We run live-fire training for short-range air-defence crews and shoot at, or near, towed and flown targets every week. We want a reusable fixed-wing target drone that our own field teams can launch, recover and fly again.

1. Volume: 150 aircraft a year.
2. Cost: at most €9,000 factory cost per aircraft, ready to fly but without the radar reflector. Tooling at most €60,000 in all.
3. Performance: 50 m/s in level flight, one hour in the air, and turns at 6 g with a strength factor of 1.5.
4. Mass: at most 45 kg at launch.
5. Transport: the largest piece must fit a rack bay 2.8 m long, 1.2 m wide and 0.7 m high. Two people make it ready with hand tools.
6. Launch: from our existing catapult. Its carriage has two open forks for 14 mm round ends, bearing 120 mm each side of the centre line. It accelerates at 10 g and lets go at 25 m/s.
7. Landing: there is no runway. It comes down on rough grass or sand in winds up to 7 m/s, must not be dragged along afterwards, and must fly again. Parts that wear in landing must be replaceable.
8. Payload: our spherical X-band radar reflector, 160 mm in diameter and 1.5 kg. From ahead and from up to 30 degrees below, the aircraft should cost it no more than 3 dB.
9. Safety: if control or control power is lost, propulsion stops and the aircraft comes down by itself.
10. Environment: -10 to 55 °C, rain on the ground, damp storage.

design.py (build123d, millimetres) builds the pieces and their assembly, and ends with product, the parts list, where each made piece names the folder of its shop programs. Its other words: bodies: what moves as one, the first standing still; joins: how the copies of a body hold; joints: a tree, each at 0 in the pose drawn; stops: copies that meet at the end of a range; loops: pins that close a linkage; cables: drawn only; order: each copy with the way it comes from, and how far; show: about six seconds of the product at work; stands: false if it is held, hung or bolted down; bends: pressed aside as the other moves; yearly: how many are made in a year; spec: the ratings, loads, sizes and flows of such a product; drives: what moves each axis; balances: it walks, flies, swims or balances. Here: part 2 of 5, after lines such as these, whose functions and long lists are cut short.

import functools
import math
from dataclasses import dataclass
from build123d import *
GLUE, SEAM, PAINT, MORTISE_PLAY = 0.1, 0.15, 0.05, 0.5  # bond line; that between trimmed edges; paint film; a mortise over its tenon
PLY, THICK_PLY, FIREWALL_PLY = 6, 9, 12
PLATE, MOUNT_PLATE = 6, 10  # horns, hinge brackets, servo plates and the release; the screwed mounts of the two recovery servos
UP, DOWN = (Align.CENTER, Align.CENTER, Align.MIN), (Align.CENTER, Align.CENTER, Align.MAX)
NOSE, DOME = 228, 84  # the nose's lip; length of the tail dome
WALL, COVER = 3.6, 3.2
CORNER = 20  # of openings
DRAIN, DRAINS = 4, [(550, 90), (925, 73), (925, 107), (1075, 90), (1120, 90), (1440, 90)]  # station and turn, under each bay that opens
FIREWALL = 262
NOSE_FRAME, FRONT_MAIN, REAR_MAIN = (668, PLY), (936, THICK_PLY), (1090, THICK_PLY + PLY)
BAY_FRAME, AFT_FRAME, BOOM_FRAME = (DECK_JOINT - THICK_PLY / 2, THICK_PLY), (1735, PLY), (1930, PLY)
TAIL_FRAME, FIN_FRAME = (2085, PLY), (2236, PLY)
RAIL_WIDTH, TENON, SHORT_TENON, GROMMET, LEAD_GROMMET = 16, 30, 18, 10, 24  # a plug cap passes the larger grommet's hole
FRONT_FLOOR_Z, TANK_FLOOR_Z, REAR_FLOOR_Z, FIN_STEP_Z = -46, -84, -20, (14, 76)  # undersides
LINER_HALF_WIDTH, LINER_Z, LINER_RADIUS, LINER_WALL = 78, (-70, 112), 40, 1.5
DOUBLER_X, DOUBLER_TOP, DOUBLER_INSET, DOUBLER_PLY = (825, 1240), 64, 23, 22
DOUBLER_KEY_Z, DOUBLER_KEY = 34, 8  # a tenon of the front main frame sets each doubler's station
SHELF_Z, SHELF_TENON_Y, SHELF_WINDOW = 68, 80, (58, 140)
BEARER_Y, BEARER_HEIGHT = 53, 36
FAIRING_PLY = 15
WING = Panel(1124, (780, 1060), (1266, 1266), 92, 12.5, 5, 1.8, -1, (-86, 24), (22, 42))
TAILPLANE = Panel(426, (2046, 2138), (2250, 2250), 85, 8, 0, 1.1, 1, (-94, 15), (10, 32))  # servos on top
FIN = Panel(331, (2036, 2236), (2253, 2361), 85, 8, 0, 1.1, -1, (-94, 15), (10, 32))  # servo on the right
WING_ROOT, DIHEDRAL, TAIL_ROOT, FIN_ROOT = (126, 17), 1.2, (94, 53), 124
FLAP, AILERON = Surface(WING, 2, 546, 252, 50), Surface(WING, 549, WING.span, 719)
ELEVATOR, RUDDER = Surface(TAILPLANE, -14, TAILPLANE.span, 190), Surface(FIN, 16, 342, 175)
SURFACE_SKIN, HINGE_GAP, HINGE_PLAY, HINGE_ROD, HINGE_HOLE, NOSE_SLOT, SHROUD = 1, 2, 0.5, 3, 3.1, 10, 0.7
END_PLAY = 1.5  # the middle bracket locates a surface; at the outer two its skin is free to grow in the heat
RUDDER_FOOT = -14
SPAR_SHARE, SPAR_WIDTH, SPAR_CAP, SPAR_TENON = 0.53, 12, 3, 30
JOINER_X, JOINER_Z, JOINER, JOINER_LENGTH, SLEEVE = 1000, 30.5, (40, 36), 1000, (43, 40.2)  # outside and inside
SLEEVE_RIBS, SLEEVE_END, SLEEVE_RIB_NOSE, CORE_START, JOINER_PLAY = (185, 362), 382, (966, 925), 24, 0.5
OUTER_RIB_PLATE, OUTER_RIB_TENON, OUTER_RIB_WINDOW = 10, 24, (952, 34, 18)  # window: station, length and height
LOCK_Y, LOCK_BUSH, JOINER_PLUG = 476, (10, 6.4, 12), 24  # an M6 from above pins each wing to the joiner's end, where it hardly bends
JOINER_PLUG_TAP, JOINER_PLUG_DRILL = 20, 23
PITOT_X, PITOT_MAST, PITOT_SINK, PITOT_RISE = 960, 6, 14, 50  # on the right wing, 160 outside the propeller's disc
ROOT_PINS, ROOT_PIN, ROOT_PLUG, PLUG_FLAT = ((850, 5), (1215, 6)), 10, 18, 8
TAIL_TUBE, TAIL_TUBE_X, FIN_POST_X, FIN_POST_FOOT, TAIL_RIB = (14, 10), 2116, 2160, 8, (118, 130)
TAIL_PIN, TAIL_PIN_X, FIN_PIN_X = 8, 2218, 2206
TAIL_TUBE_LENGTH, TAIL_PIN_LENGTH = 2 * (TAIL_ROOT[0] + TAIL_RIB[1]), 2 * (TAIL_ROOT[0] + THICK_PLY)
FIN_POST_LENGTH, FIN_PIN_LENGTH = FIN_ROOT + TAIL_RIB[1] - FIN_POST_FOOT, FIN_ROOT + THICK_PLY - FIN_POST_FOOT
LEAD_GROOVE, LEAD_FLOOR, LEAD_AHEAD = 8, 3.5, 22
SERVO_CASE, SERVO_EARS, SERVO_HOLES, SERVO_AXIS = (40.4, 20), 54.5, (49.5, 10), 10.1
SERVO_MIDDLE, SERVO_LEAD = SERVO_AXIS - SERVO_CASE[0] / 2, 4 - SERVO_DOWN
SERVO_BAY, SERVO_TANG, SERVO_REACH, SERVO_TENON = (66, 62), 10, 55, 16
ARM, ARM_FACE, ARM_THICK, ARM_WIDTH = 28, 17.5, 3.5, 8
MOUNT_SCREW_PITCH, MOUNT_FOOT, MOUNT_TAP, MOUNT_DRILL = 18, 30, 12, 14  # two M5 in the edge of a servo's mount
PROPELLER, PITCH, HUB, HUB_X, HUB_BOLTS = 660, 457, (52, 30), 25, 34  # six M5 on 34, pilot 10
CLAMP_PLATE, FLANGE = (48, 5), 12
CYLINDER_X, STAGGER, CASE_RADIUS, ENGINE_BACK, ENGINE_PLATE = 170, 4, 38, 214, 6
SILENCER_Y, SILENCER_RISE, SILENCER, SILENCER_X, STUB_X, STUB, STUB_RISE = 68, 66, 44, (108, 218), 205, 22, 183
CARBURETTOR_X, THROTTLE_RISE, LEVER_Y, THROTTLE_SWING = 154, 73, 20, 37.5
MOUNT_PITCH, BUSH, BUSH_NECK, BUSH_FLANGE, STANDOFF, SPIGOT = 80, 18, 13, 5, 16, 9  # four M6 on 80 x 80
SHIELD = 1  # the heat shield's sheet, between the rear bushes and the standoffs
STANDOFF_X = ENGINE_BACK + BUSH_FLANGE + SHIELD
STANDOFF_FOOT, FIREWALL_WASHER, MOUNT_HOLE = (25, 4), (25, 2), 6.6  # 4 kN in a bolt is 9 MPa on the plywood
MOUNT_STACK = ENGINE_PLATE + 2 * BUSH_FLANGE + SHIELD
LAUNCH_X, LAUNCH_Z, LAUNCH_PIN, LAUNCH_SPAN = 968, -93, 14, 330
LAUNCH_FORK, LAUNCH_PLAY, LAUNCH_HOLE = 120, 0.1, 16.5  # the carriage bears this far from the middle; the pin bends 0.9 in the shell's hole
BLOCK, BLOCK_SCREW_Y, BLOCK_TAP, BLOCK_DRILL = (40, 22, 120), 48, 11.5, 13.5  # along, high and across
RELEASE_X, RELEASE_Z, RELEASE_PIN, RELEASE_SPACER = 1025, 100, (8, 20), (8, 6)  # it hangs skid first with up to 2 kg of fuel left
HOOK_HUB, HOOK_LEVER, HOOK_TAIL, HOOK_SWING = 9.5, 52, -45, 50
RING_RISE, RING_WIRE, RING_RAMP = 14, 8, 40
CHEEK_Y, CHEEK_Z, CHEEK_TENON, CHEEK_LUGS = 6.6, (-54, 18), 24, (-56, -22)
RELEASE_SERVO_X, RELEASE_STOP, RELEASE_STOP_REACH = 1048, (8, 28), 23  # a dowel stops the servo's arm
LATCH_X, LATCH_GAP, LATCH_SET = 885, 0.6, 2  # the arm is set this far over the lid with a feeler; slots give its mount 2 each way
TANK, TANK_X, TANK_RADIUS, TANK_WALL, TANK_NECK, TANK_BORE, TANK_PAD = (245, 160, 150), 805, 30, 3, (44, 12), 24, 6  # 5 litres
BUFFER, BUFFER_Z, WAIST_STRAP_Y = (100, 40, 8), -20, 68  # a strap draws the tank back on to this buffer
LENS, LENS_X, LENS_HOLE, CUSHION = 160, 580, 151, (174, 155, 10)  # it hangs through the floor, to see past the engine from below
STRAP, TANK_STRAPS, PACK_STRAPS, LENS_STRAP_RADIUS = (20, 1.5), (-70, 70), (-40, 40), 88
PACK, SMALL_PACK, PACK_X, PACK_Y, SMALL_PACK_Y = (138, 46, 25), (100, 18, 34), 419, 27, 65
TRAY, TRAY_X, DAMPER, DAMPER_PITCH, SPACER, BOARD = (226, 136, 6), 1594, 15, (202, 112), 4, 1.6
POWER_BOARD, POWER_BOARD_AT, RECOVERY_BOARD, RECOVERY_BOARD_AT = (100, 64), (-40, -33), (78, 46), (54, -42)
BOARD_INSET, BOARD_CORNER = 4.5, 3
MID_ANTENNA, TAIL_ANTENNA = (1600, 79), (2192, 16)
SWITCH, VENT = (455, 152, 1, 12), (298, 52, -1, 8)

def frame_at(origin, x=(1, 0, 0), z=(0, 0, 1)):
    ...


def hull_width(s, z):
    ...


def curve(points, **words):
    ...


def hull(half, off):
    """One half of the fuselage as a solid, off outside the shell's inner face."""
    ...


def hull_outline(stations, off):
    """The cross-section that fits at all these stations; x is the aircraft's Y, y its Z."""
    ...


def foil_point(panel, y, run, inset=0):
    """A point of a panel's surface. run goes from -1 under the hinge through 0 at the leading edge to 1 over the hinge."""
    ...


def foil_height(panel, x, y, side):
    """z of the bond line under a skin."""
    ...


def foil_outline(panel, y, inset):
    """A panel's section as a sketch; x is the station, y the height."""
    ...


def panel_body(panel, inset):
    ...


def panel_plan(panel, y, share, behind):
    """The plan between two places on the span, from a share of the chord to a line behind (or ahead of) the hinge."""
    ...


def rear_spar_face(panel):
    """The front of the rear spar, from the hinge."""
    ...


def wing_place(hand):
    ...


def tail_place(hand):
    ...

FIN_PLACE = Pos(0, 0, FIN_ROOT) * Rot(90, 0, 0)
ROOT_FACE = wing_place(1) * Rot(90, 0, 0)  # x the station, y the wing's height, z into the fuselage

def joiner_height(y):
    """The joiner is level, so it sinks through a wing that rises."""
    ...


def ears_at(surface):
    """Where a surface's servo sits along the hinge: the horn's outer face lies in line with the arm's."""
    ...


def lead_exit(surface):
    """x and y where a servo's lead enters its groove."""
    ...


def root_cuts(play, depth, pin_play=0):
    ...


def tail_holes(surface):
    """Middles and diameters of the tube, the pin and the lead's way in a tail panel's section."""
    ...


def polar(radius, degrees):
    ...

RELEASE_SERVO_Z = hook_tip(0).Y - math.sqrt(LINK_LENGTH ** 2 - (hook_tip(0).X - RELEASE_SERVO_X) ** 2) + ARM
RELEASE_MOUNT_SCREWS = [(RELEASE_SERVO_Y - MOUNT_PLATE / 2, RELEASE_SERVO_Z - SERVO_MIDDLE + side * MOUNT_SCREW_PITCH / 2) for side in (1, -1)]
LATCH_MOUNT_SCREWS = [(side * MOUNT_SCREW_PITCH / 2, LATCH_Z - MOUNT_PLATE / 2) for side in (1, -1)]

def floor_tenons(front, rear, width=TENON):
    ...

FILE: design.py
def make_front_floor():
    """Carries ignition, batteries and lens. The vee between its edges and the lower shell is open from above, and is filled with thickened epoxy."""
    first, last = FIREWALL + FIREWALL_PLY, NOSE_FRAME[0]
    edge = [(s, hull_width(s, FRONT_FLOOR_Z)) for s in (first + (last - first) * k / 16 for k in range(17))]
    with BuildPart() as floor:
        with BuildSketch():
            with BuildLine():
                right = Spline(edge)
                left = Spline([(s, -y) for s, y in edge])
                Line(right @ 0, left @ 0)
                Line(right @ 1, left @ 1)
            make_face()
            add(floor_tenons((FIREWALL, FIREWALL_PLY), NOSE_FRAME))
            straps = [(PACK_X + x, PACK_Y + side * (PACK[1] / 2 + 2.2)) for x in PACK_STRAPS for side in (1, -1)]
            straps += [(PACK_X, SMALL_PACK_Y + side * (SMALL_PACK[1] / 2 + 2.2)) for side in (1, -1)]
            with Locations(*[(x, hand * y) for x, y in straps for hand in (1, -1)]):
                Rectangle(STRAP[0] + 2, 4.6, mode=Mode.SUBTRACT)
            with Locations((LENS_X, 0)):
                Circle(LENS_HOLE / 2, mode=Mode.SUBTRACT)
                with PolarLocations(LENS_STRAP_RADIUS + 2.2, 4, start_angle=45):
                    Rectangle(4.6, STRAP[0] + 2, mode=Mode.SUBTRACT)
            with Locations((VENT[0] + 3, 38)):
                Circle(12, mode=Mode.SUBTRACT)  # the vent's hose rises here
        extrude(amount=PLY, dir=(0, 0, 1))
    return floor.part


TANK_FLOOR_HALF_WIDTH = 55


def make_tank_floor():
    first, last, w = sum(NOSE_FRAME), FRONT_MAIN[0], TANK_FLOOR_HALF_WIDTH
    with BuildPart() as floor:
        with BuildSketch():
            Polygon((first, -w), (last - 40, -w), (last, -TENON), (last, TENON), (last - 40, w), (first, w), align=None)
            add(floor_tenons(NOSE_FRAME, FRONT_MAIN))
        extrude(amount=PLY)
    return floor.part


def make_rear_floor():
    first, last = sum(BAY_FRAME), AFT_FRAME[0]
    with BuildPart() as floor:
        with BuildSketch():
            with Locations(((first + last) / 2, 0)):
                Rectangle(last - first, 184)
            add(floor_tenons(BAY_FRAME, AFT_FRAME))
            with Locations((TRAY_X, 0)):
                RectangleRounded(160, 90, CORNER, mode=Mode.SUBTRACT)
                with GridLocations(*DAMPER_PITCH, 2, 2):
                    Circle(2.25, mode=Mode.SUBTRACT)
            with Locations(MID_ANTENNA):
                Circle(3.25, mode=Mode.SUBTRACT)
        extrude(amount=PLY)
    return floor.part


def make_fin_step():
    first, last = sum(TAIL_FRAME), FIN_FRAME[0]
    with BuildPart() as step:
        with BuildSketch():
            with Locations(((first + last) / 2, 0)):
                Rectangle(last - first, 2 * TENON)
            add(floor_tenons(TAIL_FRAME, FIN_FRAME))
            for (x, z), d in tail_holes(RUDDER):
                with Locations((x, -z)):
                    Circle(d / 2, mode=Mode.SUBTRACT)
            with Locations(TAIL_ANTENNA):
                Circle(3.25, mode=Mode.SUBTRACT)
        extrude(amount=PLY)
    return step.part


def make_tail_bearer():
    """Stands between the tail's frames; the tailplane's tube and pin pass through it."""
    first, last = sum(TAIL_FRAME), FIN_FRAME[0]
    with BuildPart() as bearer:
        with BuildSketch():
            with Locations(((first + last) / 2, 0)):
                Rectangle(last - first, BEARER_HEIGHT)
            add(floor_tenons(TAIL_FRAME, FIN_FRAME, SHORT_TENON))
            for place, d in tail_holes(ELEVATOR):
                with Locations(place):
                    Circle(d / 2, mode=Mode.SUBTRACT)
        extrude(amount=PLY)
    return bearer.part


LINER_LENGTH = BAY_FRAME[0] - sum(REAR_MAIN)


def make_bay_liner():
    """A smooth trough that keeps the canopy off the loom; it lies along z like a frame."""
    with BuildPart() as liner:
        with BuildSketch():
            for grow, mode in ((LINER_WALL, Mode.ADD), (0, Mode.SUBTRACT)):
                with Locations((0, LINER_Z[0] - grow)):
                    RectangleRounded(2 * (LINER_HALF_WIDTH + grow), 300, LINER_RADIUS + grow, align=(Align.CENTER, Align.MIN), mode=mode)
            with Locations((0, LINER_Z[1])):
                Rectangle(300, 300, align=(Align.CENTER, Align.MIN), mode=Mode.SUBTRACT)
        extrude(amount=LINER_LENGTH)
        with Locations(Pos(0, LINER_Z[0], LINER_LENGTH / 2) * Rot(90, 0, 0)):
            Cylinder(DRAIN / 2, 10, mode=Mode.SUBTRACT)
    return liner.part


def hull_side(off):
    """The fuselage along the wing root, where its section does not change, seen from the root face."""
    section = frame_at((700, 0, 0), (0, 1, 0), (1, 0, 0)) * hull_outline([JOINER_X], off)
    return ROOT_FACE.inverse() * Solid.extrude(section.face(), (700, 0, 0))


def doubler_plan():
    bottom, top = PLY / 2 + 0.6 - WING_ROOT[1], DOUBLER_TOP - WING_ROOT[1]
    with BuildSketch() as plan:
        Polygon((DOUBLER_X[0], bottom), (DOUBLER_X[1], bottom), (DOUBLER_X[1], top - 24), (sum(REAR_MAIN) + 10, top),
                (FRONT_MAIN[0] - 10, top), (DOUBLER_X[0], top - 24), align=None)
        add(root_cuts(0.5, DOUBLER_INSET - 8), mode=Mode.SUBTRACT)
        with Locations((FRONT_MAIN[0] + THICK_PLY / 2, DOUBLER_KEY_Z - WING_ROOT[1])):
            SlotCenterToCenter(SHORT_TENON + 2, THICK_PLY + MORTISE_PLAY, rotation=90, mode=Mode.SUBTRACT)
    return plan.sketch


def root_doubler(hand):
    """Inside the shell: carries joiner and pins into the main frames; its holes alone locate them."""
    with BuildPart() as doubler:
        extrude(Pos(0, 0, DOUBLER_INSET) * doubler_plan(), amount=DOUBLER_PLY, dir=(0, 0, -1))
        add(hull_side(-2 * GLUE), mode=Mode.INTERSECT)
        if hand < 0:
            mirror(about=Plane.XY, mode=Mode.REPLACE)
    return doubler.part


def make_right_root_doubler():
    return root_doubler(1)


def make_left_root_doubler():
    return root_doubler(-1)


def fairing_plan():
    edge, foil = WING.hinge[0] + WING.flap, [(p.X, p.Z) for p in (foil_point(WING, 0, k / 16) for k in range(-16, 17))]
    with BuildSketch() as plan:
        with BuildLine():
            add(curve(foil))
            Polyline(foil[0], (edge, -1.5), (edge, 1.5), foil[-1])
        make_face()
        add(root_cuts(0.5, 3, pin_play=1.5), mode=Mode.SUBTRACT)
    return plan.sketch


def wing_fairing(hand):
    """Outside the shell: gives the round fuselage a flat seat for the wing."""
    with BuildPart() as fairing:
        extrude(fairing_plan(), amount=FAIRING_PLY, dir=(0, 0, 1))
        add(hull_side(WALL + 2 * GLUE), mode=Mode.SUBTRACT)
        if hand < 0:
            mirror(about=Plane.XY, mode=Mode.REPLACE)
    return fairing.part


def make_right_wing_fairing():
    return wing_fairing(1)


def make_left_wing_fairing():
    return wing_fairing(-1)


def tube(sizes, length):
    with BuildPart() as part:
        with BuildSketch():
            Circle(sizes[0] / 2)
            Circle(sizes[1] / 2, mode=Mode.SUBTRACT)
        extrude(amount=length)
    return part.part


CENTRE_SLEEVE_LENGTH, WING_SLEEVE_LENGTH = 2 * WING_ROOT[0] - 2, SLEEVE_END - 1


def make_centre_sleeve():
    return tube(SLEEVE, CENTRE_SLEEVE_LENGTH)


def cross_hole(z, d, depth):
    """From the axis of a tube outward along y."""
    return Solid.make_cylinder(d / 2, depth, Plane((0, 0, z), z_dir=(0, 1, 0)))


SLEEVE_SET = 0.6  # its mouth lies this far inside the root face
SLEEVE_TIP = (wing_place(1) * Pos(0, 0, joiner_height(0))).position.Y + SLEEVE_SET + WING_SLEEVE_LENGTH  # from the centre line


def make_wing_sleeve():
    """z runs inboard from its outer end."""
    with BuildPart() as sleeve:
        add(tube(SLEEVE, WING_SLEEVE_LENGTH))
        add(cross_hole(SLEEVE_TIP - LOCK_Y, LOCK_BUSH[0] + 2 * GLUE, SLEEVE[0]), mode=Mode.SUBTRACT)
    return sleeve.part


def make_sleeve_cap():
    """Keeps the joiner in the middle. It is bonded to a depth gauge, which sets the end play; the hole lets the air out."""
    return tube((SLEEVE[1] - 2 * GLUE, 6), PLY)


def make_wing_joiner():
    with BuildPart() as joiner:
        add(tube(JOINER, JOINER_LENGTH))
        add([cross_hole(JOINER_LENGTH / 2 + hand * LOCK_Y, 6.6, JOINER[0]) for hand in (1, -1)], mode=Mode.SUBTRACT)
    return joiner.part


def make_joiner_plug():
    """Bonded into the joiner's end; the wing's screw goes into it."""
    with BuildPart() as plug_:
        Cylinder(JOINER[1] / 2 - GLUE, JOINER_PLUG, align=UP)
        chamfer(plug_.edges().filter_by(GeomType.CIRCLE).sort_by(Axis.Z)[-1], 1)
        with Locations(Pos(0, JOINER[1] / 2 - GLUE, JOINER_PLUG / 2) * Rot(-90, 0, 0)):
            Hole(3, JOINER_PLUG_TAP)  # M6
            Hole(2.5, JOINER_PLUG_DRILL)
    return plug_.part


def make_tail_tube():
    return tube(TAIL_TUBE, TAIL_TUBE_LENGTH)


def make_fin_post():
    return tube(TAIL_TUBE, FIN_POST_LENGTH)


def incidence_pin(length):
    with BuildPart() as pin:
        Cylinder(TAIL_PIN / 2, length, align=UP)
        chamfer(pin.edges().filter_by(GeomType.CIRCLE), 0.5)
    return pin.part


def make_tail_pin():
    return incidence_pin(TAIL_PIN_LENGTH)


def make_fin_pin():
    return incidence_pin(FIN_PIN_LENGTH)


# ---------------------------------------------------------------- Wing, tailplane and fin: foam cores under formed skins

SLOT_END, PITOT_Y = 6.05, SLEEVE_RIBS[1] + OUTER_RIB_PLATE / 2  # the cutter's corner in a core


def servo_spot(surface, along):
    """The middle of a servo's case on the panel's plan, that far outboard of its ears."""
    panel = surface.panel
    return Pos(*panel.plan(ears_at(surface) + along, panel.servo[0] - SERVO_MIDDLE)) * Rot(0, 0, -math.degrees(panel.sweep))


def servo_bays(surfaces):
    """Each servo lies half sunk in its panel."""
    with BuildSketch() as bays:
        with Locations(*[servo_spot(surface, -4) for surface in surfaces]):
            RectangleRounded(*SERVO_BAY, 4)
    return bays.sketch


def core_pockets(surfaces):
    """Servo bays and the groove for the leads, each with the height of its floor."""
    panel, (x, y) = surfaces[0].panel, lead_exit(surfaces[-1])
    with BuildSketch() as groove:
        SlotCenterPoint((x, y / 2 - 10), (x, y), LEAD_GROOVE)
    return [(servo_bays(surfaces), bay_floor(panel)), (groove.sketch, groove_floor(panel))]


def bay_floor(panel):
    return panel.camber + panel.side * (panel.servo[1] - SERVO_CASE[1] / 2 - 1)


def groove_floor(panel):
    return panel.camber + panel.side * (LEAD_FLOOR - 0.5)


def servo_ribs_at(surface):
    """The middles of the two ribs, along the hinge; the servo's plate lies between them."""
    return [ears_at(surface) - PLATE / 2 + side * (PLATE / 2 + GLUE + PLY / 2) for side in (-1, 1)]


def rib_slot(panel, along, width, ahead):
    """A slot in from a core's rear edge, square to the hinge, for a rib that reaches that far ahead of it."""
    with BuildSketch() as slot:
        with Locations(Pos(*panel.plan(along, 0)) * Rot(0, 0, -math.degrees(panel.sweep))):
            RectangleRounded(ahead + SLOT_END, width + 2 * GLUE, SLOT_END, align=(Align.MAX, Align.CENTER))
    return slot.sketch


def servo_rib_slots(*surfaces):
    return [rib_slot(s.panel, ears_at(s) - PLATE / 2, PLATE + 2 * (GLUE + PLY), s.rib_ahead - s.panel.servo[0]) for s in surfaces]


def wing_skin_holes(hand):
    """In the upper skins: for the lock screw's bush and, on the right, the pitot's mast."""
    in_skin = foil_height(WING, JOINER_X, LOCK_Y - WING_ROOT[0], 1) + WING.skin / 2
    lock = Vector(JOINER_X, (LOCK_Y - WING_ROOT[0]) / math.cos(math.radians(DIHEDRAL)) + in_skin * math.tan(math.radians(DIHEDRAL)))
    holes = [(JOINER_X, lock.Y, LOCK_BUSH[0] + 0.5), *[(PITOT_X, PITOT_Y, PITOT_MAST + 0.4)] * (hand > 0)]
    return [(Pos(x, hand * y, foil_height(WING, x, y, 1)), d) for x, y, d in holes]


def skin_plan(panel):
    return panel_plan(panel, (GLUE, panel.span), -0.05, -SHROUD * panel.radius)


def skin(panel, side, hand, surfaces=(), holes=()):
    with BuildPart() as part:
        add(panel_body(panel, 0))
        extrude(Pos(0, 0, side * SEAM / 2) * skin_plan(panel), amount=60, dir=(0, 0, side), mode=Mode.INTERSECT)
        add(panel_body(panel, panel.skin), mode=Mode.SUBTRACT)
        if surfaces:
            extrude(servo_bays(surfaces), amount=60, dir=(0, 0, side), mode=Mode.SUBTRACT)
        if hand < 0:
            mirror(about=Plane.XZ, mode=Mode.REPLACE)
        for place, d in holes:
            with Locations(place):
                Cylinder(d / 2, 20, mode=Mode.SUBTRACT)
    return part.part


def make_right_wing_upper_skin():
    return skin(WING, 1, 1, holes=wing_skin_holes(1))


def make_left_wing_upper_skin():
    return skin(WING, 1, -1, holes=wing_skin_holes(-1))


def make_right_wing_lower_skin():
    return skin(WING, -1, 1, (FLAP, AILERON))


def make_left_wing_lower_skin():
    return skin(WING, -1, -1, (FLAP, AILERON))


def make_right_tailplane_upper_skin():
    return skin(TAILPLANE, 1, 1, (ELEVATOR,))


def make_left_tailplane_upper_skin():
    return skin(TAILPLANE, 1, -1, (ELEVATOR,))


def make_right_tailplane_lower_skin():
    return skin(TAILPLANE, -1, 1)


def make_left_tailplane_lower_skin():
    return skin(TAILPLANE, -1, -1)


def make_right_fin_skin():
    return skin(FIN, -1, 1, (RUDDER,))


def make_left_fin_skin():
    return skin(FIN, 1, 1)


CORE_NOSE = 0.04  # the foam starts at this share of the chord; a bead of resin fills the leading edge
SPAR_SWEEP = math.atan2(WING.station(WING.span, SPAR_SHARE) - WING.station(0, SPAR_SHARE), WING.span)


def spar_face(y, side):
    """Station of the bond line on the spar's front (-1) or rear (1)."""
    return WING.station(y, SPAR_SHARE) + side * (SPAR_WIDTH / 2 + GLUE) / math.cos(SPAR_SWEEP)


def front_core_plan():
    tip, step, rib = WING.span - PLY - GLUE, SLEEVE_END + GLUE, SLEEVE_RIBS[1] - GLUE
    back, notch = (nose - 10 for nose in SLEEVE_RIB_NOSE)
    with BuildSketch() as plan:
        Polygon((WING.station(CORE_START, CORE_NOSE), CORE_START), (back, CORE_START), (back, rib), (notch, rib), (notch, step),
                (spar_face(step, -1), step), (spar_face(tip, -1), tip), (WING.station(tip, CORE_NOSE), tip), align=None)
        fillet(plan.vertices().filter_by_position(Axis.X, notch - 1, notch + 1), 9)
    return plan.sketch


def rear_core_plan():
    tip, back = WING.span - PLY - GLUE, WING.hinge[0] + rear_spar_face(WING) - GLUE
    with BuildSketch() as plan:
        Polygon((spar_face(CORE_START, 1), CORE_START), (back, CORE_START), (back, tip), (spar_face(tip, 1), tip), align=None)
        add(servo_rib_slots(FLAP, AILERON), mode=Mode.SUBTRACT)
    return plan.sketch


TAIL_RIB_NOSE, TUBE_BORE = 18, TAIL_TUBE[0] + 0.5  # the outer rib begins this far ahead of the tube's axis; the bore in the core


def tail_core_plan(surface):
    panel, (((x, _), _), *_) = surface.panel, tail_holes(surface)
    with BuildSketch() as plan:
        add(panel_plan(panel, (THICK_PLY + 2 * GLUE, panel.span - PLY - GLUE), CORE_NOSE, rear_spar_face(panel) - GLUE))
        add(servo_rib_slots(surface), mode=Mode.SUBTRACT)
        with Locations((x - TAIL_RIB_NOSE - SLOT_END, sum(TAIL_RIB) / 2)):
            RectangleRounded(300, TAIL_RIB[1] - TAIL_RIB[0] + 2 * GLUE, SLOT_END, align=(Align.MIN, Align.CENTER), mode=Mode.SUBTRACT)
    return plan.sketch


def core(panel, plan, hand, surfaces=()):
    with BuildPart() as part:
        add(panel_body(panel, panel.skin + 2 * GLUE))
        extrude(Pos(0, 0, -60) * plan, amount=120, dir=(0, 0, 1), mode=Mode.INTERSECT)
        for pocket, floor in core_pockets(surfaces) if surfaces else ():
            extrude(Pos(0, 0, floor) * pocket, amount=60, dir=(0, 0, panel.side), mode=Mode.SUBTRACT)
        if panel is not WING:
            add(cross_hole(0, TUBE_BORE, sum(TAIL_RIB) / 2).moved(Pos(tail_holes(surfaces[0])[0][0])), mode=Mode.SUBTRACT)
        if hand < 0:
            mirror(about=Plane.XZ, mode=Mode.REPLACE)
    return part.part


def make_right_wing_front_core():
    return core(WING, front_core_plan(), 1)


def make_left_wing_front_core():
    return core(WING, front_core_plan(), -1)


def make_right_wing_rear_core():
    return core(WING, rear_core_plan(), 1, (FLAP, AILERON))


def make_left_wing_rear_core():
    return core(WING, rear_core_plan(), -1, (FLAP, AILERON))


def make_right_tailplane_core():
    return core(TAILPLANE, tail_core_plan(ELEVATOR), 1, (ELEVATOR,))


def make_left_tailplane_core():
    return core(TAILPLANE, tail_core_plan(ELEVATOR), -1, (ELEVATOR,))


def make_fin_core():
    return core(FIN, tail_core_plan(RUDDER), 1, (RUDDER,))


SPAR_Y = (THICK_PLY + 1, WING.span - PLY - 1.2)
SPAR_LENGTH = (SPAR_Y[1] - SPAR_Y[0]) / math.cos(SPAR_SWEEP)


def spar_edge(end, side):
    """Height of the web's upper or lower edge at the root (0) or tip (1); the cap lies on it."""
    y = SPAR_Y[end]
    return side * (min(side * foil_height(WING, spar_face(y, k), y, side) for k in (1, -1)) - SPAR_CAP - GLUE)


def spar_middle(y):
    """Height of the middle of the web."""
    root, tip = ((spar_edge(end, 1) + spar_edge(end, -1)) / 2 for end in (0, 1))
    return root + (tip - root) * (y - SPAR_Y[0]) / (SPAR_Y[1] - SPAR_Y[0])


PITOT_LEAD_Y = 19  # the pitot's lead crosses spar and sleeve behind the root rib


def make_spar_web():
    """x runs out along the spar; a tenon takes its shear into the root rib, and the outer sleeve rib is tenoned through it."""
    def at(y):
        return (y - SPAR_Y[0]) / math.cos(SPAR_SWEEP), spar_middle(y)

    with BuildPart() as web:
        with BuildSketch():
            Polygon((0, spar_edge(0, -1)), (SPAR_LENGTH, spar_edge(1, -1)), (SPAR_LENGTH, spar_edge(1, 1)), (0, spar_edge(0, 1)), align=None)
            with Locations((0, WING.camber)):
                Rectangle(THICK_PLY - 0.5, SPAR_TENON, align=(Align.MAX, Align.CENTER))
            with Locations(*[at(SPAR_Y[0] + (SPAR_Y[1] - SPAR_Y[0]) * k / 12) for k in range(6, 11)]):
                SlotOverall(50, 12, mode=Mode.SUBTRACT)
            with Locations(at(PITOT_Y)):
                Rectangle(OUTER_RIB_PLATE + SPAR_WIDTH * math.tan(SPAR_SWEEP) + MORTISE_PLAY, OUTER_RIB_TENON + 2 * GLUE, mode=Mode.SUBTRACT)
            with Locations(at(PITOT_LEAD_Y)):
                Circle(4.5, mode=Mode.SUBTRACT)
        extrude(amount=SPAR_WIDTH)
    return web.part


def make_spar_cap():
    with BuildPart() as cap:
        Box(SPAR_LENGTH - 1, SPAR_WIDTH, SPAR_CAP, align=(Align.MIN, Align.CENTER, Align.MIN))
    return cap.part


def rib_blank(panel, y, first, last):
    """The section under the skins at a rib's outboard face, between two stations."""
    with BuildSketch() as blank:
        add(foil_outline(panel, y, panel.skin + GLUE))
        with Locations(((first + last) / 2, 0)):
            Rectangle(last - first, 100, mode=Mode.INTERSECT)
    return blank.sketch


def make_root_rib():
    with BuildPart() as rib:
        with BuildSketch():
            add(rib_blank(WING, THICK_PLY, WING.nose[0], WING.hinge[0] + rear_spar_face(WING) - GLUE))
            add(root_cuts(0.4, -THICK_PLY / 2), mode=Mode.SUBTRACT)
            front, rear = spar_face(0, -1), spar_face(THICK_PLY, 1)
            with Locations(((front + rear) / 2, WING.camber)):
                Rectangle(rear - front, SPAR_TENON + 2 * GLUE, mode=Mode.SUBTRACT)
        extrude(amount=THICK_PLY, dir=(0, 0, 1))
    return rib.part


def sleeve_rib(y, nose, thickness):
    with BuildSketch() as rib:
        add(rib_blank(WING, y + thickness, nose, spar_face(y, -1) + GLUE))
        with Locations((JOINER_X, joiner_height(y + thickness / 2))):
            Circle(SLEEVE[0] / 2 + 0.2, mode=Mode.SUBTRACT)
    return rib.sketch


def make_inner_sleeve_rib():
    with BuildPart() as rib:
        extrude(sleeve_rib(SLEEVE_RIBS[0], SLEEVE_RIB_NOSE[0], THICK_PLY), amount=THICK_PLY, dir=(0, 0, 1))
    return rib.part


def make_outer_sleeve_rib():
    """Aluminium, for the joiner's 1.5 kN at 6 g: 90 MPa round the sleeve. Its tenon gives that force to the spar, its edges the twist to the skins."""
    y, window = SLEEVE_RIBS[1], (OUTER_RIB_WINDOW[0], spar_middle(PITOT_Y))
    with BuildPart() as rib:
        with BuildSketch():
            add(sleeve_rib(y, SLEEVE_RIB_NOSE[1], OUTER_RIB_PLATE))
            with Locations((WING.station(y, SPAR_SHARE), spar_middle(PITOT_Y))):
                Rectangle(SPAR_WIDTH + 2 * GLUE, OUTER_RIB_TENON)
            with Locations(window):
                SlotOverall(*OUTER_RIB_WINDOW[1:], mode=Mode.SUBTRACT)
        extrude(amount=OUTER_RIB_PLATE, dir=(0, 0, 1))
        with Locations(Pos(PITOT_X, window[1], OUTER_RIB_PLATE / 2) * Rot(-90, 0, 0)):
            Cylinder(PITOT_MAST / 2 + GLUE, 50, align=UP, mode=Mode.SUBTRACT)
    return rib.part

def tail_rib(surface, y, root):
    """Bonded to both skins. The root rib takes tube and pin, the outer rib the tube's end."""
    panel, (tube_, pin, lead) = surface.panel, tail_holes(surface)
    last = panel.station(y[0], 1) + (rear_spar_face(panel) - GLUE) / math.cos(panel.sweep)
    with BuildPart() as rib:
        with BuildSketch():
            add(rib_blank(panel, y[1], panel.nose[0] if root else tube_[0][0] - TAIL_RIB_NOSE, last))
            if panel.sweep:  # behind its thickest place a swept panel is thinner inboard
                add(foil_outline(panel, y[0], panel.skin + GLUE), mode=Mode.INTERSECT)
            for place, d in (tube_, lead, *[pin] * root):
                with Locations(place):
                    Circle(d / 2, mode=Mode.SUBTRACT)
        extrude(amount=y[1] - y[0], dir=(0, 0, 1))
    return rib.part


TAIL_ROOT_RIB = (GLUE, GLUE + THICK_PLY)


def make_tailplane_root_rib():
    return tail_rib(ELEVATOR, TAIL_ROOT_RIB, True)


def make_fin_root_rib():
    return tail_rib(RUDDER, TAIL_ROOT_RIB, True)


def make_tailplane_outer_rib():
    return tail_rib(ELEVATOR, TAIL_RIB, False)


def make_fin_outer_rib():
    return tail_rib(RUDDER, TAIL_RIB, False)


def servo_rib(surface):
    """Two of these hold a servo's plate between them, 0.4 MPa on the bond at stall. They lie on both skins and are tenoned through the
    rear spar; x runs aft from the hinge line."""
    panel, (inner, outer) = surface.panel, servo_ribs_at(surface)
    first, last = panel.servo[0] - surface.rib_ahead, rear_spar_face(panel)
    upper, lower = ([(x, side * min(side * foil_height(panel, *panel.plan(along, x), side) for along in (inner - PLY / 2, outer + PLY / 2)))
                     for x in (first + (last - first) * k / 6 for k in range(7))] for side in (1, -1))
    outward = (Align.CENTER, Align.MIN if panel.side > 0 else Align.MAX)
    with BuildPart() as rib:
        with BuildSketch():
            with BuildLine():
                Spline(lower)
                Line(lower[-1], upper[-1])
                Spline(upper)
                Line(upper[0], lower[0])
            make_face()
            with Locations((last, panel.camber)):
                Rectangle(THICK_PLY, bracket_tang(panel), align=(Align.MIN, Align.CENTER))
            with Locations((panel.servo[0] - SERVO_MIDDLE, bay_floor(panel))):
                Rectangle(SERVO_BAY[0], 40, align=outward, mode=Mode.SUBTRACT)
            if surface is FLAP:  # the aileron's lead passes
                with Locations((panel.servo[0] - LEAD_AHEAD, groove_floor(panel))):
                    Rectangle(LEAD_GROOVE, 40, align=outward, mode=Mode.SUBTRACT)
        extrude(amount=PLY, dir=(0, 0, 1))
    return rib.part


def make_flap_servo_rib():
    return servo_rib(FLAP)


def make_aileron_servo_rib():
    return servo_rib(AILERON)


def make_elevator_servo_rib():
    return servo_rib(ELEVATOR)


def make_rudder_servo_rib():
    return servo_rib(RUDDER)


def tip_rib(panel):
    last = panel.station(panel.span - PLY, 1) + (rear_spar_face(panel) - GLUE) / math.cos(panel.sweep)
    with BuildPart() as rib:
        extrude(rib_blank(panel, panel.span, panel.nose[1], last), amount=PLY, dir=(0, 0, 1))
    return rib.part


def make_wing_tip_rib():
    return tip_rib(WING)


def make_tailplane_tip_rib():
    return tip_rib(TAILPLANE)


def make_fin_tip_rib():
    return tip_rib(FIN)


def bracket_tang(panel):
    return panel.radius - 0.5


def rear_spar(*surfaces):
    """x runs along the hinge line; hinge brackets and servo ribs are bonded into its mortises."""
    panel = surfaces[0].panel
    front, back = rear_spar_face(panel), rear_spar_face(panel) + THICK_PLY
    ends = (back * math.tan(panel.sweep), panel.span / math.cos(panel.sweep) + front * math.tan(panel.sweep))
    with BuildPart() as spar:
        with BuildSketch():
            Polygon(*[(ends[end], foil_height(panel, *panel.plan(ends[end], back), side)) for end, side in ((0, -1), (1, -1), (1, 1), (0, 1))], align=None)
            with Locations(*[(along, panel.camber) for surface in surfaces for along in (*surface.brackets, *servo_ribs_at(surface))]):
                Rectangle(PLATE + MORTISE_PLAY, bracket_tang(panel) + 2 * GLUE, mode=Mode.SUBTRACT)
        extrude(amount=THICK_PLY)
    return spar.part


def make_wing_rear_spar():
    return rear_spar(FLAP, AILERON)


def make_tailplane_rear_spar():
    return rear_spar(ELEVATOR)


def make_fin_rear_spar():
    return rear_spar(RUDDER)


ROOT_PIN_HEAD, ROOT_PIN_LENGTH = (14, 2), 35


def make_root_pin():
    """Sets the wing's incidence; its head lies behind the root rib."""
    with BuildPart() as pin:
        Cylinder(ROOT_PIN / 2, ROOT_PIN_LENGTH, align=UP)
        chamfer(pin.edges().sort_by(Axis.Z)[-1], 1.5)
        Cylinder(ROOT_PIN_HEAD[0] / 2, ROOT_PIN_HEAD[1], align=DOWN)
    return pin.part


def tail_fairing(surface, place, hand):
    """Fills the room between a tail panel's root rib and the fuselage."""
    panel = surface.panel
    with BuildPart() as fairing:
        add(panel_body(panel, 0))
        extrude(Pos(0, 0, -30) * panel_plan(panel, (-35, 0), -0.05, rear_spar_face(panel) + THICK_PLY), amount=60, dir=(0, 0, 1), mode=Mode.INTERSECT)
        add(place.inverse() * hull(1, WALL + 2 * GLUE), mode=Mode.SUBTRACT)
        chamfer(fairing.edges().filter_by(lambda edge: edge.length > 100).sort_by(Axis.Y)[0], 0.6)  # no feather edge for the printer
        with BuildSketch(Plane.XZ):
            for middle, d in tail_holes(surface):
                with Locations(middle):
                    Circle(d / 2 + GLUE)
        extrude(amount=40, mode=Mode.SUBTRACT)
        if hand < 0:
            mirror(about=Plane.XZ, mode=Mode.REPLACE)
    return fairing.part


def make_right_tailplane_fairing():
    return tail_fairing(ELEVATOR, tail_place(1), 1)


def make_left_tailplane_fairing():
    return tail_fairing(ELEVATOR, tail_place(1), -1)


def make_fin_fairing():
    return tail_fairing(RUDDER, FIN_PLACE, 1)


# ---------------------------------------------------------------- Control surfaces: x behind the hinge, z along it

def wedge_angle(panel):
    """Half the angle between a surface's flanks; they close to a bond line at the trailing edge."""
    return math.asin((panel.radius - SURFACE_SKIN - GLUE / 2) / panel.flap)


def flank(panel, inset, behind):
    """Half a surface's thickness."""
    return (panel.radius - inset - behind * math.sin(wedge_angle(panel))) / math.cos(wedge_angle(panel))


def flank_point(panel, inset, run, side):
    """A point on a flank, that far from where it leaves the round nose."""
    s, c, r = math.sin(wedge_angle(panel)), math.cos(wedge_angle(panel)), panel.radius - inset
    return r * s + run * c, side * (r * c - run * s)


def flank_length(panel):
    return panel.flap * math.cos(wedge_angle(panel))


def wedge(panel, inset, run):
    with BuildSketch() as section:
        with BuildLine():
            ThreePointArc(flank_point(panel, inset, 0, 1), (inset - panel.radius, 0), flank_point(panel, inset, 0, -1))
            Polyline(*[flank_point(panel, inset, k, side) for k, side in ((0, -1), (run, -1), (run, 1), (0, 1))])
        make_face()
    return section.sketch


def nose_slots(surface):
    """From and to along the hinge; the middle slot takes the horn too."""
    first, middle, last = surface.brackets
    room = PLATE / 2 + END_PLAY
    return [(first - room, first + room), (surface.horn - PLATE / 2 - GLUE, middle + PLATE / 2 + HINGE_PLAY), (last - room, last + room)]


def surface_skin(surface):
    """One sheet, bent hot round the nose."""
    panel, run = surface.panel, flank_length(surface.panel)
    with BuildPart() as part:
        with BuildSketch(Plane.XY.offset(surface.start)):
            with BuildLine():
                for inset in (0, SURFACE_SKIN):
                    ThreePointArc(flank_point(panel, inset, 0, 1), (inset - panel.radius, 0), flank_point(panel, inset, 0, -1))
                for side in (1, -1):
                    Polyline(*[flank_point(panel, inset, k, side) for inset, k in ((0, 0), (0, run), (SURFACE_SKIN, run), (SURFACE_SKIN, 0))])
            make_face()
        extrude(amount=surface.end - surface.start, dir=(0, 0, 1))
        for low, high in nose_slots(surface):
            with Locations((NOSE_SLOT, 0, low)):
                Box(30, 30, high - low, align=(Align.MAX, Align.CENTER, Align.MIN), mode=Mode.SUBTRACT)
    return part.part


def surface_core_section(panel):
    return [(x, side * flank(panel, SURFACE_SKIN + GLUE, x)) for x, side in ((NOSE_SLOT, -1), (panel.flap - 12, -1), (panel.flap - 12, 1), (NOSE_SLOT, 1))]


def surface_core_ends(surface, inner):
    """The horn's rib parts the core in two."""
    rib = PLATE / 2 + GLUE
    return (surface.start + PLY, surface.horn - rib) if inner else (surface.horn + rib, surface.end - PLY)


def surface_core(surface, inner=False):
    start, end = surface_core_ends(surface, inner)
    with BuildPart() as part:
        with BuildSketch(Plane.XY.offset(start)):
            Polygon(*surface_core_section(surface.panel), align=None)
        extrude(amount=end - start)
    return part.part


def hinge_rod(surface):
    with BuildPart() as rod:
        with Locations((0, 0, surface.start)):
            Cylinder(HINGE_ROD / 2, surface.end - surface.start, align=UP)
        chamfer(rod.edges().filter_by(GeomType.CIRCLE), 0.5)
    return rod.part


def make_flap_skin():
    return surface_skin(FLAP)


def make_aileron_skin():
    return surface_skin(AILERON)


def make_elevator_skin():
    return surface_skin(ELEVATOR)


def make_rudder_skin():
    return surface_skin(RUDDER)


def make_flap_core():
    return surface_core(FLAP)


def make_aileron_core():
    return surface_core(AILERON)


def make_elevator_core():
    return surface_core(ELEVATOR)


def make_rudder_core():
    return surface_core(RUDDER)


def make_flap_inner_core():
    return surface_core(FLAP, inner=True)


def make_aileron_inner_core():
    return surface_core(AILERON, inner=True)


def make_elevator_inner_core():
    return surface_core(ELEVATOR, inner=True)


def make_rudder_inner_core():
    return surface_core(RUDDER, inner=True)


def make_flap_hinge_rod():
    return hinge_rod(FLAP)


def make_aileron_hinge_rod():
    return hinge_rod(AILERON)


def make_elevator_hinge_rod():
    return hinge_rod(ELEVATOR)


def make_rudder_hinge_rod():
    return hinge_rod(RUDDER)


def end_rib(panel):
    with BuildPart() as rib:
        extrude(wedge(panel, SURFACE_SKIN + GLUE, panel.flap - 12), amount=PLY, dir=(0, 0, 1))
        Hole(HINGE_HOLE / 2)
    return rib.part


def make_wing_end_rib():
    return end_rib(WING)


def make_elevator_end_rib():
    return end_rib(TAILPLANE)


def rudder_cap(along, way, level):
    """Plugs an end of the swept rudder and finishes it level, at that height over the fin's root."""
    cut = Plane((0, 0, level / math.cos(FIN.sweep)), z_dir=(-math.sin(FIN.sweep), 0, math.cos(FIN.sweep)))
    with BuildPart() as cap:
        extrude(Pos(0, 0, along) * wedge(FIN, 0, flank_length(FIN)), amount=50, dir=(0, 0, way))
        split(bisect_by=cut, keep=Keep.BOTTOM if way > 0 else Keep.TOP)
        extrude(Pos(0, 0, along) * wedge(FIN, SURFACE_SKIN + GLUE, FIN.flap - 12), amount=PLY, dir=(0, 0, -way))
        with Locations((0, 0, along)):
            Cylinder(HINGE_HOLE / 2 + GLUE, 100, mode=Mode.SUBTRACT)
    return cap.part


def make_rudder_foot():
    return rudder_cap(RUDDER.start, -1, RUDDER_FOOT)


def make_rudder_tip():
    return rudder_cap(RUDDER.end, 1, FIN.span)


def tangent(point, centre, radius, side):
    """Where a line from the point touches the circle."""
    reach = Vector(point) - Vector(centre)
    return Vector(centre) + reach.normalized().rotate(Axis.Z, side * math.degrees(math.acos(radius / reach.length))) * radius


def horn(panel):
    """Its disc rides on the hinge rod and fills the slot in the nose; its tail is a rib inside the surface, bonded to both skins in shear."""
    back, boss, (root_low, tip_low, tip_high, root_high) = NOSE_SLOT - GLUE, 5, surface_core_section(panel)
    front, heel = (0, panel.radius - 1), (back, flank(panel, 0, back))
    with BuildPart() as part:
        with BuildSketch():
            add(wedge(panel, 0, NOSE_SLOT))
            with Locations((back, 0)):
                Rectangle(10, 40, align=(Align.MIN, Align.CENTER), mode=Mode.SUBTRACT)
            Polygon((back, root_low[1]), tip_low, tip_high, (back, root_high[1]), align=None)
            Polygon(front, (back, 0), heel, tangent(heel, panel.horn, boss, 1), tangent(front, panel.horn, boss, -1), align=None)
            with Locations(panel.horn):
                Circle(boss)
        extrude(amount=PLATE, dir=(0, 0, 1))
        Hole(HINGE_HOLE / 2)
        with Locations(panel.horn):
            Hole(1.5)  # M3
        with Locations(Pos(0, 0, PLATE / 2) * Rot(90, 0, 0)):
            Cylinder(1.5, panel.radius, align=UP, mode=Mode.SUBTRACT)  # M3 set screw on the hinge rod
    return part.part


def make_wing_horn():
    return horn(WING)


def make_tail_horn():
    return horn(TAILPLANE)


def hinge_bracket(panel):
    shoulder, eye, x = panel.radius * 0.75, panel.radius / 2 + 0.5, rear_spar_face(panel) + THICK_PLY
    with BuildPart() as bracket:
        with BuildSketch():
            Circle(eye)
            Polygon((x, shoulder), (x, -shoulder), tangent((x, -shoulder), (0, 0), eye, 1), tangent((x, shoulder), (0, 0), eye, -1), align=None)
            with Locations((x, 0)):
                Rectangle(THICK_PLY, bracket_tang(panel), align=(Align.MAX, Align.CENTER))
        extrude(amount=PLATE, dir=(0, 0, 1))
        Hole(HINGE_HOLE / 2)
    return bracket.part


def make_wing_hinge_bracket():
    return hinge_bracket(WING)


def make_tail_hinge_bracket():
    return hinge_bracket(TAILPLANE)


# ---------------------------------------------------------------- Servo plates, release, launch pin, engine mount, tank, trays

def servo_seat(rear):
    """An open window for a standard servo, with its four M3 holes; the output is at the origin."""
    front, width = SERVO_MIDDLE + SERVO_EARS / 2 + 2, SERVO_CASE[1]
    with BuildSketch() as seat:
        with Locations((front, width / 2)):
            Rectangle(front - rear, width + SERVO_TANG + 0.25, align=(Align.MAX, Align.MAX))
        with Locations((SERVO_MIDDLE, -width / 2 - 0.25)):
            Rectangle(SERVO_CASE[0] + 0.5, 30, align=(Align.CENTER, Align.MIN), mode=Mode.SUBTRACT)
        with Locations(*EAR_HOLES):
            Circle(1.5, mode=Mode.SUBTRACT)
    return seat.sketch


EAR_HOLES = [(SERVO_MIDDLE + x * SERVO_HOLES[0] / 2, y * SERVO_HOLES[1] / 2) for x in (1, -1) for y in (1, -1)]


def make_servo_plate():
    """Its spine is bonded between two servo ribs."""
    with BuildPart() as plate:
        extrude(servo_seat(SERVO_MIDDLE - SERVO_EARS / 2 - 2), amount=PLATE)
    return plate.part


def make_servo_tab():
    """Its tenon is bonded into a frame."""
    with BuildPart() as tab:
        with BuildSketch():
            add(servo_seat(-SERVO_REACH))
            with Locations((-SERVO_REACH, 0)):
                Rectangle(THICK_PLY, SERVO_TENON, align=(Align.MAX, Align.CENTER))
        extrude(amount=PLATE)
    return tab.part


RELEASE_PRESS, RELEASE_PLAY = 0.03, 0.2
LATCH_REACH, RELEASE_REACH = FRONT_MAIN[0] - LATCH_X, REAR_MAIN[0] - RELEASE_SERVO_X
RELEASE_STOP_AT = (RELEASE_STOP_REACH, -(ARM_WIDTH + RELEASE_STOP[0]) / 2)
LATCH_MOUNT_TAPS = [frame_at((LATCH_REACH, y, MOUNT_PLATE / 2), (0, 0, 1), (1, 0, 0)) for y, _ in LATCH_MOUNT_SCREWS]
RELEASE_MOUNT_TAPS = [frame_at((RELEASE_SERVO_Z - z, -RELEASE_REACH, MOUNT_PLATE / 2), (0, 0, 1), (0, -1, 0)) for _, z in RELEASE_MOUNT_SCREWS]


def make_latch_mount():
    """Its two screws are reached under the open lid; with the arm off, mount and servo drop out of the deck and leave by the front hatch."""
    with BuildPart() as mount:
        with BuildSketch():
            add(servo_seat(SERVO_MIDDLE - SERVO_EARS / 2 - 2))
            with Locations((LATCH_REACH, 0)):
                Rectangle(LATCH_REACH - SERVO_MIDDLE - SERVO_EARS / 2, MOUNT_FOOT, align=(Align.MAX, Align.CENTER))
        extrude(amount=MOUNT_PLATE)
        with Locations(*LATCH_MOUNT_TAPS):
            Hole(2.5, MOUNT_TAP)  # M5
            Hole(2.1, MOUNT_DRILL)
    return mount.part


def make_release_mount():
    """Its two screws are reached in the parachute bay. The pushrod is undone from the open hook, above the shelf; mount, servo and
    pushrod then lift out through the shelf's window."""
    with BuildPart() as mount:
        with BuildSketch():
            add(servo_seat(SERVO_MIDDLE - SERVO_EARS / 2 - 2))
            with Locations((SERVO_MIDDLE, -RELEASE_REACH)):
                Rectangle(MOUNT_FOOT, RELEASE_REACH - SERVO_CASE[1], align=(Align.CENTER, Align.MIN))
            with Locations((RELEASE_STOP_AT[0] + RELEASE_STOP[0], 0)):
                Rectangle(2 * RELEASE_STOP[0] - 2, SERVO_CASE[1] / 2 + SERVO_TANG + 0.25, align=(Align.MAX, Align.MAX))
        extrude(amount=MOUNT_PLATE)
        with Locations(RELEASE_STOP_AT):
            Hole((RELEASE_STOP[0] - RELEASE_PRESS) / 2)  # reamed for a pressed dowel
        with Locations(*RELEASE_MOUNT_TAPS):
            Hole(2.5, MOUNT_TAP)  # M5
            Hole(2.1, MOUNT_DRILL)
    return mount.part


def make_release_cheek():
    """Spans the main frames, which take the pull upward; its lugs give the pull aft to the shelf. The hook's pivot is at the origin.
    The ring lies in a shallow vee, out of which even a level pull draws it."""
    front, rear, shelf = sum(FRONT_MAIN) - RELEASE_X, REAR_MAIN[0] - RELEASE_X, SHELF_Z + FIREWALL_PLY - RELEASE_Z
    seat, drop = RING_WIRE / 2 + 0.3, rear - SHELF_WINDOW[0] + 8
    apex, mouth = RING_RISE - seat / math.cos(math.radians(RING_RAMP)), polar(30, RING_RAMP)
    with BuildPart() as cheek:
        with BuildSketch() as outline:
            Polygon((front, shelf), (drop, shelf), (drop + 12, CHEEK_Z[0]), (rear, CHEEK_Z[0]), (rear, CHEEK_Z[1]), (front, CHEEK_Z[1]), align=None)
            with Locations((FRONT_MAIN[0] - RELEASE_X, 0)):
                Rectangle(sum(REAR_MAIN) - FRONT_MAIN[0], CHEEK_TENON, align=(Align.MIN, Align.CENTER))
            with Locations(*[(x, shelf) for x in CHEEK_LUGS]):
                Rectangle(SHORT_TENON, FIREWALL_PLY, align=(Align.CENTER, Align.MAX))
            Polygon((0, apex), (mouth[0], apex + mouth[1]), (-mouth[0], apex + mouth[1]), align=None, mode=Mode.SUBTRACT)
            fillet(outline.vertices().sort_by_distance((0, apex, 0))[0], seat)
            SlotArc(CenterArc((0, 0), HOOK_LEVER, HOOK_TAIL - 1, HOOK_SWING + 2, mode=Mode.PRIVATE), RELEASE_SPACER[0] + 2, mode=Mode.SUBTRACT)
        extrude(amount=PLATE, dir=(0, 0, 1))
        Hole((RELEASE_PIN[0] - RELEASE_PRESS) / 2)  # reamed for a pressed dowel
    return cheek.part


def make_release_hook():
    """The claw is concentric with the pivot and swings forward. A canopy that drags with 570 N (8 m/s of wind) asks 3.8 N m of friction
    of it, which lever and toggle bring down to 2.1 at the servo."""
    throat, back, tip, shank = RING_RISE + RING_WIRE / 2 + 0.4, RING_RISE + 18, 73, (112, 165)
    with BuildPart() as hook:
        with BuildSketch():
            with BuildLine():
                Polyline(polar(throat, shank[0]), (0, 0), polar(back, shank[1]))
                RadiusArc(polar(back, shank[1]), polar(back, tip), back)
                Line(polar(back, tip), polar(throat, tip))
                RadiusArc(polar(throat, tip), polar(throat, shank[0]), -throat)
            make_face()
            Circle(HOOK_HUB)
            SlotCenterPoint(polar(HOOK_LEVER / 2, HOOK_TAIL), polar(HOOK_LEVER, HOOK_TAIL), 12)
            for amount in (2, -2):  # rounds the inside corners, for the quench
                offset(amount=amount)
        extrude(amount=PLATE, dir=(0, 0, 1))
        Hole((RELEASE_PIN[0] + RELEASE_PLAY) / 2)
        with Locations(polar(HOOK_LEVER, HOOK_TAIL)):
            Hole(1.5)  # M3, for the pushrod's ball
    return hook.part


def make_launch_pin():
    """The catapult's carriage pushes on its two ends: at 10 g it bends to 550 MPa, half the yield at 38 HRC."""
    with BuildPart() as pin:
        Cylinder((LAUNCH_PIN - LAUNCH_PLAY) / 2, LAUNCH_SPAN, align=UP)
        chamfer(pin.edges().filter_by(GeomType.CIRCLE), 1)
    return pin.part


BLOCK_PIN = LAUNCH_X - sum(FRONT_MAIN)


def make_launch_block():
    """One reamed bore, along z, carries the launch pin from side to side."""
    with BuildPart() as block:
        Box(*BLOCK, align=(Align.MIN, Align.CENTER, Align.CENTER))
        with Locations((BLOCK_PIN, 0, BLOCK[2] / 2)):
            CounterSinkHole(LAUNCH_PIN / 2, LAUNCH_PIN / 2 + 0.5, counter_sink_angle=90)
        with Locations(*[Pos(0, 0, side * BLOCK_SCREW_Y) * Rot(0, -90, 0) for side in (1, -1)]):
            Hole(3, BLOCK_TAP)  # M6
            Hole(2.5, BLOCK_DRILL)
        with Locations(*[Pos(BLOCK[0], 0, side * BLOCK_SCREW_Y) * Rot(0, 90, 0) for side in (1, -1)]):
            Hole(2.5, BLOCK[0] - BLOCK_PIN)  # M5 set screw
    return block.part


STANDOFF_LENGTH, STANDOFF_BORE = FIREWALL - STANDOFF_X, 6.5


def make_engine_standoff():
    """The foot spreads the bolt's pull on the firewall; the spigot carries the heat shield and two rubber bushes, and limits their squeeze."""
    with BuildPart() as standoff:
        Cylinder(STANDOFF_FOOT[0] / 2, STANDOFF_FOOT[1], align=UP)
        Cylinder(STANDOFF / 2, STANDOFF_LENGTH, align=UP)
        Cylinder(SPIGOT / 2, STANDOFF_LENGTH + MOUNT_STACK, align=UP)
        chamfer(standoff.edges().filter_by(GeomType.CIRCLE).sort_by(Axis.Z)[-1], 0.4)
        Hole(STANDOFF_BORE / 2)
    return standoff.part


def make_heat_shield():
    """Keeps the silencers' heat off the nose's edge. The standoffs press it on the rear bushes, and its ears are cranked aft to stand half way
    between silencer and shell; z runs aft."""
    corner, boss, ear = MOUNT_PITCH / 2, BUSH / 2 + 1, SILENCER / 2 + 4
    way = Vector(SILENCER_Y - corner, SILENCER_RISE - corner)
    reach, lean, side = way.length, math.degrees(math.atan2(way.Y, way.X)), way.normalized().rotate(Axis.Z, -90)
    turn = math.degrees(math.acos((boss - ear) / reach))
    (a, b), (c, d) = polar(boss, turn), polar(ear, turn)
    back = (NOSE + SILENCER_X[1] - SHIELD) / 2 - ENGINE_BACK - BUSH_FLANGE
    low, high = boss + 1, boss + 6
    mitre = SHIELD * math.tan(math.atan2(back, high - low) / 2)
    bends = [(low, 0), (high, back), (high - mitre, back + SHIELD), (low - mitre, SHIELD)]
    with BuildSketch() as crank:
        Polygon((-100, 0), *bends[:2], (100, back), (100, back + SHIELD), *bends[2:], (-100, SHIELD), align=None)
        for (x, z), radius in zip(bends, (1 + SHIELD, 1, 1 + SHIELD, 1)):
            fillet(crank.vertices().sort_by_distance((x, z, 0))[0], radius)
    section = frame_at(Vector(corner, corner) - side * 100, way, side) * crank.sketch
    with BuildPart() as shield:
        with BuildSketch(Plane.XY.offset(-1)):
            with Locations((corner, 0)):
                Rectangle(12, MOUNT_PITCH)  # the plug lead passes outside it
            with Locations((0, corner - boss)):
                Rectangle(corner, 12, align=(Align.MIN, Align.CENTER))
            with Locations(Pos(corner, corner) * Rot(0, 0, lean)):
                Polygon((a, -b), (reach + c, -d), (reach + c, d), (a, b), align=None)
            with Locations((SILENCER_Y, SILENCER_RISE)):
                Circle(ear)
            with Locations((corner, corner), (corner, -corner)):
                Circle(boss)
                Circle(SPIGOT / 2 + 0.2, mode=Mode.SUBTRACT)
        extrude(amount=back + SHIELD + 2, dir=(0, 0, 1))
        add(Solid.extrude(section.face(), side * 200), mode=Mode.INTERSECT)
        mirror(about=Plane.YZ)
    return shield.part


def tank_body(inset):
    with BuildPart() as body:
        with Locations((0, 0, TANK[2] / 2)):
            Box(*[size - 2 * inset for size in TANK])
        fillet(body.edges(), TANK_RADIUS - inset)
        with Locations((0, 0, TANK[2] / 2)):
            Cylinder(TANK_NECK[0] / 2 - inset, TANK[2] / 2 + TANK_NECK[1] - inset, align=UP)
        rims = [e for e in body.edges().filter_by(GeomType.CIRCLE) if abs(e.radius - TANK_NECK[0] / 2 + inset) < 0.01]
        foot, top = sorted(rims, key=lambda e: e.center().Z)
        fillet(foot, 5.5 + inset)
        fillet(body.faces().sort_by(Axis.Z)[-1].edges(), 6 - inset)
    return body.part


def make_fuel_tank():
    with BuildPart() as tank:
        add(tank_body(0))
        add(tank_body(TANK_WALL), mode=Mode.SUBTRACT)
        with Locations((0, 0, TANK[2])):
            Cylinder(TANK_BORE / 2, 2 * TANK_NECK[1], align=UP, mode=Mode.SUBTRACT)
    return tank.part


def make_tank_pad():
    with BuildPart() as pad:
        with BuildSketch():
            RectangleRounded(TANK[0] - 2 * TANK_RADIUS, TANK[1] - 2 * TANK_RADIUS, 8)
        extrude(amount=TANK_PAD)
    return pad.part


def make_tank_buffer():
    """Takes the tank's thrust at launch."""
    with BuildPart() as buffer:
        with BuildSketch():
            RectangleRounded(*BUFFER[:2], 8)
        extrude(amount=BUFFER[2])
    return buffer.part


def make_lens_cushion():
    return tube(CUSHION[:2], CUSHION[2])


def board_holes(size):
    return [(x * (size[0] / 2 - BOARD_INSET), y * (size[1] / 2 - BOARD_INSET)) for x in (1, -1) for y in (1, -1)]


TRAY_THREADS = [(at[0] + x, at[1] + y) for size, at in ((POWER_BOARD, POWER_BOARD_AT), (RECOVERY_BOARD, RECOVERY_BOARD_AT)) for x, y in board_holes(size)]
DAMPER_SPOTS = [(x * DAMPER_PITCH[0] / 2, y * DAMPER_PITCH[1] / 2) for x in (1, -1) for y in (1, -1)]


def make_avionics_tray():
    with BuildPart() as tray:
        with BuildSketch():
            RectangleRounded(*TRAY[:2], CORNER)
            with Locations(POWER_BOARD_AT):
                RectangleRounded(70, 36, 8, mode=Mode.SUBTRACT)  # air under the power board
        extrude(amount=TRAY[2])
        with Locations(*DAMPER_SPOTS):
            Hole(2.25)
        with Locations(*TRAY_THREADS):
            Hole(1.5)  # M3
    return tray.part


POWER_PLUGS = {"pack A": (-42, 10), "pack B": (-42, -10), "throttle": (-28, -26), "left wing": (-6, -26), "right wing": (20, -26),
               "left elevator": (44, -14), "right elevator": (44, 0), "rudder": (44, 14), "autopilot": (18, 26), "recovery board": (-34, 26)}
RECOVERY_PLUGS = {"recovery pack": (-31, 7), "power board": (-32, -6.5), "latch": (-9.5, -17), "impact switch": (34, -10), "release": (12.7, -17),
                  "cut-off": (24.8, -17), "recovery link": (18.5, 19.3)}


def bare_board(size):
    with BuildPart() as board:
        with BuildSketch():
            RectangleRounded(*size, BOARD_CORNER)
            with Locations(*board_holes(size)):
                Circle(1.6, mode=Mode.SUBTRACT)
        extrude(amount=BOARD)
    return board.part


def make_power_board():
    return bare_board(POWER_BOARD)


def make_recovery_board():
    return bare_board(RECOVERY_BOARD)


# ---------------------------------------------------------------- Bought: engine and propeller, about the crankshaft's axis

ALONG_X = Rot(0, 90, 0)
FLANGE_X, CYLINDER_FOOT, CYLINDER_HEAD, EXHAUST_FACE, CARBURETTOR_FOOT = HUB_X + HUB[1], 44, 120, 42, 50
HUB_SPOTS = [polar(HUB_BOLTS / 2, 60 * k) for k in range(6)]


def make_crankcase():
    front, plate, corner = FLANGE_X + FLANGE + 3, ENGINE_BACK - ENGINE_PLATE, MOUNT_PITCH / 2
    with BuildPart() as case:
        with BuildSketch():
            Polygon((front, 0), (front, 20), (front + 14, 21), (120, 27), (132, CASE_RADIUS), (ENGINE_BACK, CASE_RADIUS), (ENGINE_BACK, 0), align=None)
        revolve(axis=Axis.X)
        with BuildSketch():
            Polygon((front + 10, -20), (134, -CASE_RADIUS + 1), (134, CASE_RADIUS - 1), (front + 10, 20), align=None)
        extrude(amount=2, both=True)  # ribs along the nose
        with Locations((CYLINDER_X, 0, 0)):
            Box(62, 2 * CYLINDER_FOOT, 54)
        with Locations((CARBURETTOR_X, 0, 0)):
            Box(36, 30, CARBURETTOR_FOOT, align=UP)  # reed valve block
        with Locations((front + 8, 0, 0)):
            Box(12, 10, 29, align=DOWN)  # Hall sensor
        with BuildSketch(Plane.YZ.offset(plate)):
            for turn in (45, -45):
                SlotCenterToCenter(MOUNT_PITCH * math.sqrt(2), BUSH + 3, rotation=turn)
            with GridLocations(2 * corner, 2 * corner, 2, 2):
                Circle(BUSH_NECK / 2, mode=Mode.SUBTRACT)
        extrude(amount=ENGINE_PLATE)
        with Locations(Pos(front, 0, 0) * ALONG_X):
            Cylinder(10.03, 130, align=UP, mode=Mode.SUBTRACT)
    return case.part


def make_crankshaft():
    """With its propeller hub; z runs aft."""
    with BuildPart() as shaft:
        with Locations((0, 0, 9)):
            Cylinder(5, FLANGE_X, align=UP)
        with Locations((0, 0, FLANGE_X)):
            Cylinder(CLAMP_PLATE[0] / 2, FLANGE, align=UP)
            Cylinder(16, FLANGE + 2.8, align=UP)
            Cylinder(10, FLANGE + 132.8, align=UP)
            with Locations(*HUB_SPOTS):
                Cylinder(2.5, FLANGE, align=UP, mode=Mode.SUBTRACT)
    return shaft.part


def make_engine_cylinder():
    """Stands along y."""
    with BuildPart() as cylinder:
        with BuildSketch(Plane.ZX.offset(CYLINDER_FOOT)):
            RectangleRounded(54, 54, 6)
        extrude(amount=6)
        with BuildSketch(Plane.ZX.offset(CYLINDER_FOOT)):
            Circle(25.5)
        extrude(amount=CYLINDER_HEAD - CYLINDER_FOOT - 10)
        with BuildSketch(*[Plane.ZX.offset(y) for y in range(56, CYLINDER_HEAD - 8, 6)]):
            RectangleRounded(76, 72, 20)
        extrude(amount=2)
        with Locations(*[(0, CYLINDER_HEAD - 9, z) for z in range(-28, 29, 7)]):
            Box(48, 9, 2, align=(Align.CENTER, Align.MIN, Align.CENTER))
        with BuildSketch(Plane.ZX.offset(CYLINDER_HEAD - 9)):
            Circle(11)
        extrude(amount=9)
        with Locations((0, SILENCER_Y, 0)):
            Box(36, 21, EXHAUST_FACE, align=UP)
    return cylinder.part
